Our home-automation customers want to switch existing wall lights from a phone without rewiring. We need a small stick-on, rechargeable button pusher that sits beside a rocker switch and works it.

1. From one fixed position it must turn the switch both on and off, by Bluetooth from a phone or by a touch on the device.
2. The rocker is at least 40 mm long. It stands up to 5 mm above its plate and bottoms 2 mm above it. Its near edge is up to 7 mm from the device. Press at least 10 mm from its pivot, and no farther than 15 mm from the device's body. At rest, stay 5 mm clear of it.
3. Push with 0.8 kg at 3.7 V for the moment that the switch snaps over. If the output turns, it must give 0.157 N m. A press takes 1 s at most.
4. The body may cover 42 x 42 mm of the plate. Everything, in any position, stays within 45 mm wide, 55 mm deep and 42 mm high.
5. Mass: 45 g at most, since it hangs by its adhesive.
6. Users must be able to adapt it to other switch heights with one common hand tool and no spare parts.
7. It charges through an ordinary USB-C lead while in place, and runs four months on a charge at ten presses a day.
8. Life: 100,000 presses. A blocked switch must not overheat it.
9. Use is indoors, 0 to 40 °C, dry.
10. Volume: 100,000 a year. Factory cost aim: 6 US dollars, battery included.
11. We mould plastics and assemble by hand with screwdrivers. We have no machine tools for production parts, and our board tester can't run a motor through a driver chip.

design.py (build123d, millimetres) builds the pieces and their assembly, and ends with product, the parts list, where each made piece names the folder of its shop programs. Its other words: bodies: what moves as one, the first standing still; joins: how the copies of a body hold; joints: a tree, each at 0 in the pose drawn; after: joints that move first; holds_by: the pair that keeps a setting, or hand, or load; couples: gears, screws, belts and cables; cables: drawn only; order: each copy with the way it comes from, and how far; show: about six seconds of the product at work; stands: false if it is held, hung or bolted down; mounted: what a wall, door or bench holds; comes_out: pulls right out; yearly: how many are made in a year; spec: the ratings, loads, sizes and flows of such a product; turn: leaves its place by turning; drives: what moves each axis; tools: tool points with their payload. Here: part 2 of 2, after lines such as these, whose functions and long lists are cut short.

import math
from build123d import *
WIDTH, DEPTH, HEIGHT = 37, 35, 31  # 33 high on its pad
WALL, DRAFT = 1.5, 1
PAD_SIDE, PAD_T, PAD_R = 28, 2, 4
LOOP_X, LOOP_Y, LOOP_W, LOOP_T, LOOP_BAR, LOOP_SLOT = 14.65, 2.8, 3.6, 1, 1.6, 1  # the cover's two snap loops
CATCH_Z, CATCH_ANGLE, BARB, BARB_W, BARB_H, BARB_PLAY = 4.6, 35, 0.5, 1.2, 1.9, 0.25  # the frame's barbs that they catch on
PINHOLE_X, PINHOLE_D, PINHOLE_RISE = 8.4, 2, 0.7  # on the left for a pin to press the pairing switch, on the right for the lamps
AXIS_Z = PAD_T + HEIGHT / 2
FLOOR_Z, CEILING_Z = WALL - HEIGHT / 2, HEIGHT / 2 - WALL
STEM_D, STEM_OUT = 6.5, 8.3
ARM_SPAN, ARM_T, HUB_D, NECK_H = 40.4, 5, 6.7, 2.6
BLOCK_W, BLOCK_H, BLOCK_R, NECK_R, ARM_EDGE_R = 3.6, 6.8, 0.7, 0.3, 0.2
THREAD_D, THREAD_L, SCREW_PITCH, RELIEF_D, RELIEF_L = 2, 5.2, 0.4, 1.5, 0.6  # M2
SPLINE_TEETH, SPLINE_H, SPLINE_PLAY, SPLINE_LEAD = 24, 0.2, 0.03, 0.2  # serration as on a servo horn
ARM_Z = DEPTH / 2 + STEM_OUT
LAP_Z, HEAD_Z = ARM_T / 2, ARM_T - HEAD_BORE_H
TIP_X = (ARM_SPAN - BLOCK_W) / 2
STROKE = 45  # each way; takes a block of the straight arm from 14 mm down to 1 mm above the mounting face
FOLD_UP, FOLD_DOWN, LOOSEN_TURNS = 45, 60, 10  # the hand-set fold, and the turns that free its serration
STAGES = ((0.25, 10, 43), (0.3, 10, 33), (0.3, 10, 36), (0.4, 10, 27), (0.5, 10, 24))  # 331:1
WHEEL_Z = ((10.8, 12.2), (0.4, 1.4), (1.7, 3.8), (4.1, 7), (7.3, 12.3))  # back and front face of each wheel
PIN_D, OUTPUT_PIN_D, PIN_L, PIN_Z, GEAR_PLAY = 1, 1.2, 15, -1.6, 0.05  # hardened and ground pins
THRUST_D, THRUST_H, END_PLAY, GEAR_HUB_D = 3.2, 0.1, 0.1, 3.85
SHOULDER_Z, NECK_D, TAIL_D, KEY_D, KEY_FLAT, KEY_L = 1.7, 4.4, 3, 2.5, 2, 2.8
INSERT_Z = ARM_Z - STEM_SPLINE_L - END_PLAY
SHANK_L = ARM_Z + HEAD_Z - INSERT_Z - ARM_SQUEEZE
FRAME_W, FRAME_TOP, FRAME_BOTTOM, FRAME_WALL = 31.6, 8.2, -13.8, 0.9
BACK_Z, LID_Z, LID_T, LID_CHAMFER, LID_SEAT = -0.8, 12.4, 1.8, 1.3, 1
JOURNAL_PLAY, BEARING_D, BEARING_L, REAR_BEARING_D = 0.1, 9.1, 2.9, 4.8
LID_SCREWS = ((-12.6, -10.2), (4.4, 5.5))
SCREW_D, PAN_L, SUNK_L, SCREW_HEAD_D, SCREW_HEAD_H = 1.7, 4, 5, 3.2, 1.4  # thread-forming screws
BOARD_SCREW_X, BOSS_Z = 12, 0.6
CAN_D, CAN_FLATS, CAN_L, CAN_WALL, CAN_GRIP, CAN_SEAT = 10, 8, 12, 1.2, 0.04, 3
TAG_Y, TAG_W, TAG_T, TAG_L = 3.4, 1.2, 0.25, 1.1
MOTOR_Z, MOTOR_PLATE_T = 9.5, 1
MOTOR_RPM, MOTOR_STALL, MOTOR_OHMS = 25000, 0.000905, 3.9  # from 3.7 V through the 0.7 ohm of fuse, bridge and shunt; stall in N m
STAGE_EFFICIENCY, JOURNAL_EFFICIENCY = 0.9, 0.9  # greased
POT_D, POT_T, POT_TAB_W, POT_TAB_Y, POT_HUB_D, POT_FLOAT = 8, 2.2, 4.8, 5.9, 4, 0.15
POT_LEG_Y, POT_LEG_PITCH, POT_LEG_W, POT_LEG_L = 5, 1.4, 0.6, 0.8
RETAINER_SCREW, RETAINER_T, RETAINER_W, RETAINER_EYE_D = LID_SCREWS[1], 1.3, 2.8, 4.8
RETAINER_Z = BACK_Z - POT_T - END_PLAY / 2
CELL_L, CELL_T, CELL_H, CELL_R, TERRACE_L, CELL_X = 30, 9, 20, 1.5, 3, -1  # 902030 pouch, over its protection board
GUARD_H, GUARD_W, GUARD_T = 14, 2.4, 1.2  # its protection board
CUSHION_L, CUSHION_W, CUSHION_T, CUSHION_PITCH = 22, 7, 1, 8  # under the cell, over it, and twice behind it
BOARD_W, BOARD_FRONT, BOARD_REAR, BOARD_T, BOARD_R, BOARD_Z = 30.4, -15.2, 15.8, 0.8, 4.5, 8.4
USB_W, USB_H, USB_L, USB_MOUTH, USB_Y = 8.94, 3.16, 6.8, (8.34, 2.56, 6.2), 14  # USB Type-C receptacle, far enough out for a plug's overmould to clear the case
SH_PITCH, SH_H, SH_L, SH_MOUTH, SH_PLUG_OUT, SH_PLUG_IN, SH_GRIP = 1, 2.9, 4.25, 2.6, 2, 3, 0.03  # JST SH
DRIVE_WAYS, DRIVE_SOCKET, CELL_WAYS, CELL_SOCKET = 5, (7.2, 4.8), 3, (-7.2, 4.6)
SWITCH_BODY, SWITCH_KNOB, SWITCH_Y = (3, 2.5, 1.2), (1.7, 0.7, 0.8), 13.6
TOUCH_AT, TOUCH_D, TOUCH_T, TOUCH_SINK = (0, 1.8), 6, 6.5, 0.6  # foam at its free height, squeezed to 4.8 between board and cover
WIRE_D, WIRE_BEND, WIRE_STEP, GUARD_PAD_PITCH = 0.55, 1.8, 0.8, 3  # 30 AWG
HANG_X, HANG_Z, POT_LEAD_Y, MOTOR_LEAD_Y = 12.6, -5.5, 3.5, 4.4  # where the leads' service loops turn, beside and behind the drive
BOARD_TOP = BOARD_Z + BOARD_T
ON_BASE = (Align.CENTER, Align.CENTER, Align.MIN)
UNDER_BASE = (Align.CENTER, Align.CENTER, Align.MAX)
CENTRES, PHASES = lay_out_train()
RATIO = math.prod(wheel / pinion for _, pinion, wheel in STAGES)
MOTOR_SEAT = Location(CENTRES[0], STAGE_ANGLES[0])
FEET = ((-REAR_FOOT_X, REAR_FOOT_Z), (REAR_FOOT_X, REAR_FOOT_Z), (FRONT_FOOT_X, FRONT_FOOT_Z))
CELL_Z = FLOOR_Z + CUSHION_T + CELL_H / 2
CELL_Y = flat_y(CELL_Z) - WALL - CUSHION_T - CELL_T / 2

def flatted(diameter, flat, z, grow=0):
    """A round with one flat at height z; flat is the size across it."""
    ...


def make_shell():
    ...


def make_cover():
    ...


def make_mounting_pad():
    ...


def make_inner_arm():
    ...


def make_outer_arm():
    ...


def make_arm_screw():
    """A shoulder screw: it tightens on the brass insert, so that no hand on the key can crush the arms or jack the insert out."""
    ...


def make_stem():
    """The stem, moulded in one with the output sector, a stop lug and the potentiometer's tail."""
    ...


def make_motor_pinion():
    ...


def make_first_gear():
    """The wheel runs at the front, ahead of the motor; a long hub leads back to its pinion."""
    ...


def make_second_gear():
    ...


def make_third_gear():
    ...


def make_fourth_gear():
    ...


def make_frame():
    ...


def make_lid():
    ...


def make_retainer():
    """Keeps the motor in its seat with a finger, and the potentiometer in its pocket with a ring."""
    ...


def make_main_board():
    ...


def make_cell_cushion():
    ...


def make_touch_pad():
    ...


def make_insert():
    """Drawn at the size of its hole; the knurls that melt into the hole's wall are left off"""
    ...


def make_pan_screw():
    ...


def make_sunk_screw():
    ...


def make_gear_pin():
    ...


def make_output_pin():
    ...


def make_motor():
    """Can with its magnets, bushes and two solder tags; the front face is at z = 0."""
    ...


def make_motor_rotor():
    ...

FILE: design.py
def make_potentiometer():
    with BuildPart() as pot:
        with BuildSketch():
            Circle(POT_D / 2)
            Rectangle(POT_TAB_W, POT_TAB_Y, align=(Align.CENTER, Align.MIN))
        extrude(amount=-POT_T)
        with Locations([(k * POT_LEG_PITCH, POT_LEG_Y, -POT_T) for k in (-1, 0, 1)]):
            Box(POT_LEG_W, TAG_T, POT_LEG_L, align=UNDER_BASE)
        Hole((POT_HUB_D + END_PLAY) / 2)
        with Locations((0, 0, -POT_T / 2)):
            Cylinder(POT_D / 2 - FRAME_WALL, POT_T / 3 + END_PLAY, mode=Mode.SUBTRACT)
    return pot.part


def make_potentiometer_rotor():
    with BuildPart() as rotor:
        with Locations((0, 0, -POT_T / 2)):
            Cylinder(POT_HUB_D / 2, POT_T - 2 * END_PLAY)
            Cylinder(POT_D / 2 - FRAME_WALL - END_PLAY, POT_T / 3)
        extrude(flatted(KEY_D, KEY_FLAT, 0), amount=-POT_T, mode=Mode.SUBTRACT)
    return rotor.part


def make_cell():
    """The pouch, with its sealed terrace at the left end."""
    with BuildPart() as cell:
        with Locations((TERRACE_L / 2, 0, 0)):
            Box(CELL_L - TERRACE_L, CELL_T, CELL_H)
        fillet(cell.edges(), CELL_R)
        with Locations((-CELL_L / 2, 0, 0)):
            Box(TERRACE_L, GUARD_T / 2, CELL_H - 2 * CELL_R, align=(Align.MIN, Align.MIN, Align.CENTER))
    return cell.part


def make_cell_protection():
    with BuildPart() as guard:
        with Locations((-CELL_L / 2, 0, 0)):
            Box(GUARD_W, GUARD_T, GUARD_H, align=(Align.MIN, Align.MAX, Align.CENTER))
    return guard.part


def make_usb_socket():
    """USB Type-C receptacle, mouth toward +y."""
    wide, high, deep = USB_MOUTH
    mouth = Plane.XZ.offset(-USB_L / 2).shift_origin((0, USB_L / 2, USB_H / 2))
    with BuildPart() as socket:
        with BuildSketch(mouth):
            RectangleRounded(USB_W, USB_H, 1.5)
        extrude(amount=USB_L)
        with BuildSketch(mouth):
            RectangleRounded(wide, high, 1.2)
        extrude(amount=deep, mode=Mode.SUBTRACT)
        with BuildSketch(mouth.offset(deep)):
            Rectangle(6.69, 0.7)
        extrude(amount=-4.45)
    return socket.part


def make_pairing_switch():
    with BuildPart() as switch:
        Box(*SWITCH_BODY, align=ON_BASE)
        with Locations((0, (SWITCH_BODY[1] + SWITCH_KNOB[1]) / 2, PINHOLE_RISE)):
            Box(*SWITCH_KNOB)
    return switch.part


def plug_nose(ways, grow=0):
    """The part of a JST SH plug that enters its socket, with the key on one side."""
    with BuildPart() as nose:
        with Locations((0, -SH_MOUTH, SH_H / 2)):
            Box(ways * SH_PITCH + 0.4 + grow, SH_PLUG_IN, 1.8 + grow, align=(Align.CENTER, Align.MIN, Align.CENTER))
        with Locations((0, -SH_MOUTH, SH_H / 2 - 0.5)):
            Box((ways + 1) * SH_PITCH + grow, SH_PLUG_IN, 0.8 + grow, align=(Align.CENTER, Align.MIN, Align.CENTER))
    return nose.part


def lead_socket(ways):
    """JST SH side-entry header, mouth toward -y."""
    with BuildPart() as socket:
        with Locations((0, -SH_MOUTH, 0)):
            Box((ways + 2) * SH_PITCH, SH_L, SH_H, align=(Align.CENTER, Align.MIN, Align.MIN))
        add(plug_nose(ways, -SH_GRIP), mode=Mode.SUBTRACT)
    return socket.part


def lead_plug(ways):
    with BuildPart() as plug:
        add(plug_nose(ways))
        with Locations((0, -SH_MOUTH, SH_H / 2)):
            Box((ways + 1) * SH_PITCH, SH_PLUG_OUT, SH_H - 2 * END_PLAY, align=(Align.CENTER, Align.MAX, Align.CENTER))
    return plug.part


def make_drive_socket():
    return lead_socket(DRIVE_WAYS)


def make_drive_plug():
    return lead_plug(DRIVE_WAYS)


def make_cell_socket():
    return lead_socket(CELL_WAYS)


def make_cell_plug():
    return lead_plug(CELL_WAYS)


# ---- Places
CASE = Location((0, 0, AXIS_Z))
DRIVE = CASE * Rotation(90, 0, 0)
ON_BOARD = CASE * Location((0, 0, BOARD_TOP))
MOTOR = DRIVE * MOTOR_SEAT * Location((0, 0, MOTOR_Z))
POT = DRIVE * Location((0, 0, BACK_Z))
CELL = CASE * Location((CELL_X, CELL_Y, CELL_Z), (-DRAFT, 0, 0))
DRIVE_HEADER = ON_BOARD * Location(DRIVE_SOCKET, 90)
CELL_HEADER = ON_BOARD * Location(CELL_SOCKET, -90)

if __name__ == "__main__":
    pan_screw, sunk_screw, gear_pin, cushion = make_pan_screw(), make_sunk_screw(), make_gear_pin(), make_cell_cushion()
    assembly = Compound(children=[
        CASE * make_shell(),  # Shell-1
        CASE * make_cover(),  # Cover-1
        Location() * make_mounting_pad(),  # Mounting pad-1
        DRIVE * make_stem(),  # Stem-1
        DRIVE * Location((0, 0, INSERT_Z)) * make_insert(),  # Insert-1
        DRIVE * Location((0, 0, ARM_Z)) * make_inner_arm(),  # Inner arm-1
        DRIVE * Location((0, 0, ARM_Z), 180) * make_outer_arm(),  # Outer arm-1
        DRIVE * Location((0, 0, ARM_Z + HEAD_Z), -10) * make_arm_screw(),  # Arm screw-1
        DRIVE * make_frame(),  # Drive frame-1
        DRIVE * make_lid(),  # Gear lid-1
        *[DRIVE * Location(place + Vector(0, 0, PIN_Z)) * gear_pin for place in CENTRES[1:4]],  # Gear pin
        DRIVE * Location(CENTRES[4] + Vector(0, 0, PIN_Z)) * make_output_pin(),  # Output pin-1
        MOTOR * make_motor(),  # Motor-1
        DRIVE * Location(CENTRES[0] + Vector(0, 0, MOTOR_Z), PHASES[0]) * make_motor_rotor(),  # Motor rotor-1
        DRIVE * Location(CENTRES[0], PHASES[0]) * make_motor_pinion(),  # Motor pinion-1
        DRIVE * Location(CENTRES[1], PHASES[1]) * make_first_gear(),  # First gear-1
        DRIVE * Location(CENTRES[2], PHASES[2]) * make_second_gear(),  # Second gear-1
        DRIVE * Location(CENTRES[3], PHASES[3]) * make_third_gear(),  # Third gear-1
        DRIVE * Location(CENTRES[4], PHASES[4]) * make_fourth_gear(),  # Fourth gear-1
        POT * make_potentiometer(),  # Potentiometer-1
        POT * make_potentiometer_rotor(),  # Potentiometer rotor-1
        DRIVE * make_retainer(),  # Retainer-1
        *[DRIVE * Location((x, y, LID_Z + LID_SEAT)) * pan_screw for x, y in LID_SCREWS],  # Pan screw
        *[ON_BOARD * Location((side * BOARD_SCREW_X, -BOSS_Z, 0)) * pan_screw for side in (-1, 1)],  # Pan screw
        *[Location((x, -z, PAD_T + END_PLAY), (180, 0, 0)) * sunk_screw for x, z in FEET],  # Sunk screw
        DRIVE * Location((*RETAINER_SCREW, RETAINER_Z - RETAINER_T + END_PLAY), (180, 0, 0)) * sunk_screw,  # Sunk screw-4
        CELL * make_cell(),  # Cell-1
        CELL * make_cell_protection(),  # Cell protection-1
        CASE * Location((0, CELL_Y - CUSHION_T, FLOOR_Z)) * cushion,  # Cell cushion-1
        CELL * Location((-CELL_X, CELL_T / 2, -CUSHION_PITCH / 2), (-90, 0, 0)) * cushion,  # Cell cushion-2
        CELL * Location((-CELL_X, CELL_T / 2, CUSHION_PITCH / 2), (-90, 0, 0)) * cushion,  # Cell cushion-3
        CELL * Location((-CELL_X, CELL_R, CELL_H / 2)) * cushion,  # Cell cushion-4
        CASE * Location((0, 0, BOARD_Z)) * make_main_board(),  # Main board-1
        ON_BOARD * Location((0, USB_Y, 0)) * make_usb_socket(),  # USB socket-1
        ON_BOARD * Location((-PINHOLE_X, SWITCH_Y, 0)) * make_pairing_switch(),  # Pairing switch-1
        DRIVE_HEADER * make_drive_socket(),  # Drive socket-1
        DRIVE_HEADER * make_drive_plug(),  # Drive plug-1
        CELL_HEADER * make_cell_socket(),  # Cell socket-1
        CELL_HEADER * make_cell_plug(),  # Cell plug-1
        ON_BOARD * Location((*TOUCH_AT, -TOUCH_SINK)) * make_touch_pad(),  # Touch pad-1
    ])


def at(place, *point):
    """A point of a placed piece, in the product's frame."""
    return list((place * Location(point)).position)


def made(folder, material, finish):
    return {"folder": folder, "material": material, "finish": finish}


FRONT, REAR, UP, DOWN, LEFT, RIGHT = [0, -1, 0], [0, 1, 0], [0, 0, 1], [0, 0, -1], [-1, 0, 0], [1, 0, 0]


def lead(colour, header, pin, out, *way):
    """One wire: out of its plug, and on along its way, whose points count from the body's middle."""
    points = [(at(header, pin * SH_PITCH, -SH_MOUTH - SH_PLUG_OUT, SH_H / 2), out), *[(at(CASE, *point), direction) for point, direction in way]]
    return {"d": WIRE_D, "finish": f"{colour} plastic", "through": [["case", point, direction] for point, direction in points]}


def in_case(place, *point):
    return at(CASE.inverse() * place, *point)


def service_loop(y, bend):
    """The foot of a drive lead's loop, at the right behind the frame."""
    return [((HANG_X + bend, y, HANG_Z), DOWN), ((HANG_X, y, HANG_Z - bend), LEFT)]


def pot_lead(colour, k):
    """Down between barb and cell, then under and round the potentiometer to its legs."""
    bend, left, leg = WIRE_BEND + k * WIRE_STEP, -POT_D / 2 - END_PLAY, POT_LEG_Y + WIRE_D / 2
    drop = (DRIVE_SOCKET[0] + SH_MOUTH + SH_PLUG_OUT + WIRE_BEND + WIRE_D / 2, LOOP_Y + BARB_W + k * WIRE_STEP, BOARD_Z - BOARD_T)
    return lead(colour, DRIVE_HEADER, k - 2, RIGHT, (drop, DOWN), *service_loop(POT_LEAD_Y, bend),
                ((left, POT_LEAD_Y, HANG_Z - bend), LEFT), ((left - bend, POT_LEAD_Y, HANG_Z), UP), ((left - bend, POT_LEAD_Y, leg - WIRE_BEND), UP),
                ((left, POT_LEAD_Y, leg + k * WIRE_STEP), RIGHT), (((k - 1) * POT_LEG_PITCH, POT_LEAD_Y, leg), [1, 0, -k / 2]))


def motor_lead(colour, k):
    """Down the well at the cell's right end, and up again to its tag."""
    bend, pin = WIRE_BEND + k * WIRE_STEP, k + 1
    drop = (LOOP_X + LOOP_T / 2, DRIVE_SOCKET[1] + pin * SH_PITCH, CELL_Z + CELL_H / 2)
    return lead(colour, DRIVE_HEADER, pin, RIGHT, (drop, DOWN), *service_loop(MOTOR_LEAD_Y, bend), ((HANG_X - bend, MOTOR_LEAD_Y, HANG_Z), UP),
                (in_case(MOTOR, 0, (2 * k - 1) * TAG_Y, -CAN_L - TAG_L), UP))


def cell_lead(colour, pin):
    """Down the well at the cell's sealed end, and up again to its pad on the protection board."""
    x, y, z = in_case(CELL, (GUARD_W - CELL_L) / 2 - pin * WIRE_STEP, -GUARD_T, (1 - pin) * GUARD_PAD_PITCH)
    drop = (CELL_SOCKET[0] - SH_MOUTH - SH_PLUG_OUT - WIRE_BEND - WIRE_D / 2, LOOP_Y + BARB_W + (1 - pin) * WIRE_STEP, BOARD_Z - BOARD_T)
    near, low = MOTOR_LEAD_Y, HANG_Z - WIRE_BEND
    return lead(colour, CELL_HEADER, pin, LEFT, (drop, DOWN), ((x, near, low), DOWN), ((x, near + WIRE_BEND, low - WIRE_BEND), REAR),
                ((x, near + 2 * WIRE_BEND, low), UP), ((x, y, z), [0, 0.5, 1]))


WHITE, NATURAL, BLUE = "#f4f4f4 plastic", "#eee8d4 plastic", "#2c4a9a plastic"
MOTOR_NAME = "brushed DC motor 1012, 3.7 V, 0.8 A stall, 25000 rpm, flatted shaft"
POT_NAME = "hollow-shaft potentiometer 8 mm, 5 kOhm"
CELL_NAME = "lithium-ion pouch cell 902030, 3.7 V 500 mAh, with protection board, PTC fuse and thermistor"
PIN_STEEL = {"material": "bearing steel 100Cr6", "finish": "steel"}
LISTED_TORQUE = 0.157
SECTOR_STALL = round(MOTOR_STALL * RATIO * STAGE_EFFICIENCY ** len(STAGES), 3)
STALL = round(SECTOR_STALL * JOURNAL_EFFICIENCY, 3)
TRAIN = (("motor", "Motor pinion-1"), ("first gear", "First gear-1"), ("second gear", "Second gear-1"), ("third gear", "Third gear-1"),
         ("fourth gear", "Fourth gear-1"), ("press", "Stem-1"))
SLIDE_IN = STEM_OUT + WALL + 0.5
LIFT = LOOSEN_TURNS * SCREW_PITCH
SPLINE_STEP = 360 / SPLINE_TEETH
BLOCK_FACE = at(DRIVE, TIP_X, -BLOCK_H / 2, ARM_Z + ARM_T / 2)

product = {
    "name": "Smart button pusher",
    "yearly": 100000,
    "pieces": {
        "Shell": made("shell", "ABS", WHITE),
        "Cover": made("cover", "ABS", WHITE),
        "Inner arm": made("inner_arm", "ABS", WHITE),
        "Outer arm": made("outer_arm", "ABS", WHITE),
        "Stem": made("stem", "acetal (POM)", WHITE),
        "Drive frame": made("drive_frame", "PA6-GF30", BLUE),
        "Gear lid": made("gear_lid", "PA6-GF30", BLUE),
        "Retainer": made("retainer", "PA6-GF30", BLUE),
        "Motor pinion": made("motor_pinion", "PA6", NATURAL),
        "First gear": made("first_gear", "acetal (POM)", WHITE),
        "Second gear": made("second_gear", "acetal (POM)", WHITE),
        "Third gear": made("third_gear", "PA6-GF30", NATURAL),
        "Fourth gear": made("fourth_gear", "PA6-GF30", NATURAL),
        "Main board": made("main_board", "FR4", "green plastic"),
        "Mounting pad": made("mounting_pad", "foam", "white foam"),  # double-sided acrylic foam tape
        "Cell cushion": made("cell_cushion", "foam", "black foam"),  # double-sided polyethylene foam tape; the top one keeps its film liner
        "Touch pad": made("touch_pad", "foam", "grey foam"),  # conductive foam with an adhesive on one end
        "Arm screw": {**made("arm_screw", "stainless steel 304", "stainless steel"),
                      "threads": [{"male": True, "d": THREAD_D, "pitch": SCREW_PITCH, "from": [0, 0, -SHANK_L - RELIEF_L], "to": [0, 0, -SHANK_L - THREAD_L]}]},
        "Insert": {"bought": "INSERT M2x5"},
        "Gear pin": {"bought": "hardened dowel pin 1 m6 x 15", **PIN_STEEL, "grams": 0.09},
        "Output pin": {"bought": "hardened dowel pin 1.2 m6 x 15", **PIN_STEEL, "grams": 0.13},
        "Pan screw": {"bought": "TAPPING 1.7x4"},
        "Sunk screw": {"bought": "countersunk thread-forming screw 1.7 x 5, cross recess", "material": "steel", "finish": "zinc steel", "grams": 0.08,
                       "threads": [{"male": True, "d": SCREW_D, "pitch": -0.64, "from": [0, 0, -0.8], "to": [0, 0, -SUNK_L]}]},
        "Motor": {"bought": MOTOR_NAME, "material": "steel", "finish": "zinc steel", "grams": 2.6},
        "Motor rotor": {"bought": MOTOR_NAME, "material": "steel", "finish": "copper", "grams": 0.9},
        "Potentiometer": {"bought": POT_NAME, "material": "PBT-GF30", "finish": "#8fd14f plastic", "grams": 0.25},
        "Potentiometer rotor": {"bought": POT_NAME, "material": "PBT-GF30", "finish": "black plastic", "grams": 0.05},
        "Cell": {"bought": CELL_NAME, "material": "aluminium laminate", "finish": "aluminium", "grams": 9.7},
        "Cell protection": {"bought": CELL_NAME, "material": "FR4", "finish": "#d9a520 plastic", "grams": 0.3},
        "USB socket": {"bought": "USB-C socket, 6 pins, 5 V 3 A", "material": "stainless steel 304", "finish": "stainless steel", "grams": 0.5},
        "Pairing switch": {"bought": "side-push tactile switch B3U-3000P", "material": "PBT-GF30", "finish": "black plastic", "grams": 0.03},
        "Drive socket": {"bought": "JST SH header SM05B-SRSS-TB, 1 A", "material": "PA6", "finish": NATURAL, "grams": 0.12},
        "Drive plug": {"bought": "JST SH plug SHR-05V-S, 1 A", "material": "PBT-GF30", "finish": "white plastic", "grams": 0.08},
        "Cell socket": {"bought": "JST SH header SM03B-SRSS-TB, 1 A", "material": "PA6", "finish": NATURAL, "grams": 0.09},
        "Cell plug": {"bought": "JST SH plug SHR-03V-S, 1 A", "material": "PBT-GF30", "finish": "white plastic", "grams": 0.05},
    },
    "bodies": {
        "case": ["Shell-1"],
        "stem": ["Stem-1", "Insert-1", "Inner arm-1", "Potentiometer rotor-1"],  # with the screw out, the inner arm goes on at any of 24 angles
        "outer arm": ["Outer arm-1"],
        "arm screw": ["Arm screw-1"],
        "rotor": ["Motor rotor-1", "Motor pinion-1"],
        **{name: [gear] for name, gear in TRAIN[1:-1]},
    },
    "joins": [
        ["Cover-1", "Drive frame-1", "snap"],
        ["Mounting pad-1", "Shell-1", "glue"],
        ["Insert-1", "Stem-1", "press"],  # its knurls, 0.4 over the hole, are melted in
        ["Motor pinion-1", "Motor rotor-1", "press"],  # the flat drives it, and bush and lid trap it
        ["Motor-1", "Drive frame-1", "press"],  # its flats take the torque, and the retainer holds it in
        *[[pin, "Drive frame-1", "press"] for pin in ("Gear pin-1", "Gear pin-2", "Gear pin-3", "Output pin-1")],  # a transition fit, trapped between blind holes in frame and lid
        *[[f"Cell cushion-{k}", other, "glue"] for k in (1, 2, 3) for other in ("Shell-1", "Cell-1")],
        ["Cell cushion-4", "Cell-1", "glue"],
        *[[part, "Main board-1", "solder"] for part in ("USB socket-1", "Pairing switch-1", "Drive socket-1", "Cell socket-1")],
        ["Cell protection-1", "Cell-1", "glue"],  # welded to the tabs and taped down by the cell's maker
        ["Drive plug-1", "Drive socket-1", "press"],  # the connector's friction lock, pulled apart by hand
        ["Cell plug-1", "Cell socket-1", "press"],  # likewise
        ["Touch pad-1", "Cover-1", "glue"],
    ],

    "joints": [
        {"name": "press", "type": "hinge", "on": "case", "moves": "stem", "at": at(DRIVE, 0, 0, LID_Z + BEARING_L / 2), "axis": FRONT, "range": [-STROKE, STROKE]},
        {"name": "arm screw", "type": "screw", "on": "stem", "moves": "arm screw", "at": at(DRIVE, 0, 0, ARM_Z), "axis": FRONT, "pitch": SCREW_PITCH,
         "range": [0, 360 * (THREAD_L / SCREW_PITCH + 1)], "comes_out": True},
        {"name": "fold", "type": "turn-slide", "on": "stem", "moves": "outer arm", "at": at(DRIVE, 0, 0, ARM_Z + ARM_T / 2), "axis": FRONT,
         "range": {"slide": [0, LIFT], "turn": [-FOLD_UP, FOLD_DOWN]}, "after": {"arm screw": 360 * LOOSEN_TURNS, "fold.slide": LIFT},
         "holds_by": ["Outer arm-1", "Inner arm-1"]},
        {"name": "motor", "type": "hinge", "on": "case", "moves": "rotor", "at": at(MOTOR, 0, 0, 0), "axis": FRONT},
        *[{"name": TRAIN[k][0], "type": "hinge", "on": "case", "moves": TRAIN[k][0], "at": at(DRIVE, CENTRES[k].X, CENTRES[k].Y, WHEEL_Z[k - 1][0]), "axis": FRONT}
          for k in range(1, len(STAGES))],
    ],
    "couples": [{"follows": TRAIN[k][0], "drive": TRAIN[k + 1][0], "ratio": -STAGES[k][2] / STAGES[k][1], "between": [TRAIN[k][1], TRAIN[k + 1][1]]}
                for k in reversed(range(len(STAGES)))],
    # Peak is the stall, less the journals' friction; rated is the motor's point of most power. The payload is a block's push for the moment that a switch snaps over.
    "drives": [{"joint": "press", "by": ["Motor-1", "Motor rotor-1"], "rated": STALL / 2, "peak": STALL, "speed": round(MOTOR_RPM * 6 / RATIO), "brake": False}],
    "tools": [{"on": "Inner arm-1", "at": BLOCK_FACE, "payload_kg": 0.8}],
    # VBUS: 5 V, 0.3 A from the USB-C socket to the charger, which gives the cell 250 mA and watches its thermistor.
    # VBAT: 3.7 V, 1 A from the cell through its PTC fuse, its protection board and the 3-way plug (red plus, black minus, white thermistor).
    # +3V3: 3.3 V, 20 mA from a regulator on VBAT, for the radio module and the touch detector.
    # VMOT: VBAT through a PTC fuse that holds 0.35 A, and opens by itself within seconds if the motor stays locked.
    # Motor: transistor H-bridge on VMOT (1.8 A; the stall takes 0.8 A), ways 4 and 5 of the 5-way plug, blue and red.
    # Motor current: a 0.1 ohm shunt under the bridge, read by an analogue input. The controller holds it to 0.8 A.
    # A press ends at that current or, since a low cell stalls the motor on less, when the potentiometer has stood still for 0.1 s; no stroke is driven for over 2 s.
    # Potentiometer: fed by a port pin and read by an analogue input, ways 1 to 3, orange, yellow and brown. The controller holds the stem to 90 degrees a second near a switch or a stop.
    # The touch key and the pairing switch go to port pins on the board. There is no brake or stop button.
    # No wire crosses a joint. Each is crimped into its plug, and soldered at its other end under a drop of adhesive that takes the strain.
    "cables": [
        *[pot_lead(colour, k) for k, colour in enumerate(("orange", "yellow", "brown"))],
        motor_lead("blue", 0), motor_lead("red", 1),
        cell_lead("red", -1), cell_lead("black", 0), cell_lead("white", 1),
    ],
    # Each plug comes in with the drive or the cell, and stands above the rim on its leads while the board's notch goes down past it.
    # It is listed where it is plugged in; its leads' slack is then tucked down beside the cell.
    "order": [
        {"group": "motor", "steps": [{"put": ["Motor-1", "Motor rotor-1"]}, {"put": ["Motor pinion-1"], "from": FRONT, "travel": 5}]},
        {"group": "stem", "steps": [{"put": ["Stem-1"]}, {"put": ["Insert-1"], "from": FRONT, "travel": 8}]},
        {"group": "drive", "steps": [
            {"put": ["Drive frame-1"]},
            {"put": ["Gear pin-1", "Gear pin-2", "Gear pin-3", "Output pin-1"], "from": FRONT, "travel": 16},
            {"put": ["@motor"], "from": REAR, "travel": 18},
            *[{"put": [f"{gear} gear-1"], "from": FRONT, "travel": 15} for gear in ("Second", "First", "Third", "Fourth")],
            {"put": ["@stem"], "from": FRONT, "travel": 18},
            {"put": ["Gear lid-1"], "from": FRONT, "travel": 22},
            {"put": ["Pan screw-1", "Pan screw-2"], "from": FRONT, "travel": 20},
            {"put": ["Potentiometer-1", "Potentiometer rotor-1"], "from": REAR, "travel": 10},
            {"put": ["Retainer-1"], "from": REAR, "travel": 10},
            {"put": ["Sunk screw-4"], "from": REAR, "travel": 10}]},
        {"group": "board", "steps": [
            {"put": ["Main board-1"]},
            {"put": ["USB socket-1", "Pairing switch-1", "Drive socket-1", "Cell socket-1"], "from": UP, "travel": 10}]},
        {"group": "cover", "steps": [{"put": ["Touch pad-1"]}, {"put": ["Cover-1"], "from": UP, "travel": 15}]},
        {"put": ["Shell-1"]},
        {"put": ["@drive"], "path": [[0, SLIDE_IN, 0], [0, 0, HEIGHT]]},
        {"put": ["Sunk screw-1", "Sunk screw-2", "Sunk screw-3"], "from": DOWN, "travel": 10},
        {"put": ["Cell cushion-1"], "from": UP, "travel": HEIGHT},
        {"put": ["Cell cushion-2", "Cell cushion-3"], "path": [[0, -3, 0], [0, 0, HEIGHT]]},
        {"put": ["Cell-1", "Cell protection-1"], "path": [[0, -0.3, 0], [0, 0, HEIGHT]]},
        {"put": ["Cell cushion-4"], "from": UP, "travel": 10},
        {"put": ["@board"], "from": UP, "travel": 15},
        {"put": ["Pan screw-3", "Pan screw-4"], "from": UP, "travel": 15},
        {"put": ["Drive plug-1"], "path": [[SH_PLUG_IN + 0.2, 0, 0], [0, 0, 10]]},
        {"put": ["Cell plug-1"], "path": [[-SH_PLUG_IN - 0.2, 0, 0], [0, 0, 10]]},
        {"put": ["@cover"], "from": UP, "travel": 20},
        {"put": ["Inner arm-1"], "from": FRONT, "travel": 10},
        {"put": ["Outer arm-1"], "from": FRONT, "travel": 10},
        {"put": ["Arm screw-1"], "from": FRONT, "travel": 15},
        {"put": ["Mounting pad-1"], "from": DOWN, "travel": 10},
    ],
    "show": [
        {"move": {"press": STROKE}, "seconds": 0.6}, {"move": {"press": 0}, "seconds": 0.5},
        {"move": {"press": -STROKE}, "seconds": 0.6}, {"move": {"press": 0}, "seconds": 0.5},
        {"move": {"arm screw": 360 * LOOSEN_TURNS}, "seconds": 0.8}, {"move": {"fold.slide": LIFT}, "seconds": 0.3},
        {"move": {"fold.turn": 2 * SPLINE_STEP}, "seconds": 0.6},
        {"move": {"fold.slide": 0}, "seconds": 0.3}, {"move": {"arm screw": 0}, "seconds": 0.8},
        {"move": {"press": STROKE - 2 * SPLINE_STEP}, "seconds": 0.5}, {"move": {"press": 0}, "seconds": 0.5},
    ],
    "stands": False,
    "mounted": ["Mounting pad-1"],
    "spec": {
        "grams": 36,
        "size": [ARM_SPAN, None, PAD_T + HEIGHT],
        "volts": 3.7,
        "work": [{"drive": "motor", "by": "motor", "out": "press", "travel": 2 * STROKE, "newtons": 1000 * LISTED_TORQUE, "rated": 1000 * MOTOR_STALL}],
        "loads": [{"joint": "press", "newton_metres": SECTOR_STALL}, {"on": "Inner arm-1", "newtons": round(1000 * SECTOR_STALL / TIP_X, 1), "way": UP, "at": BLOCK_FACE}],
    },
}
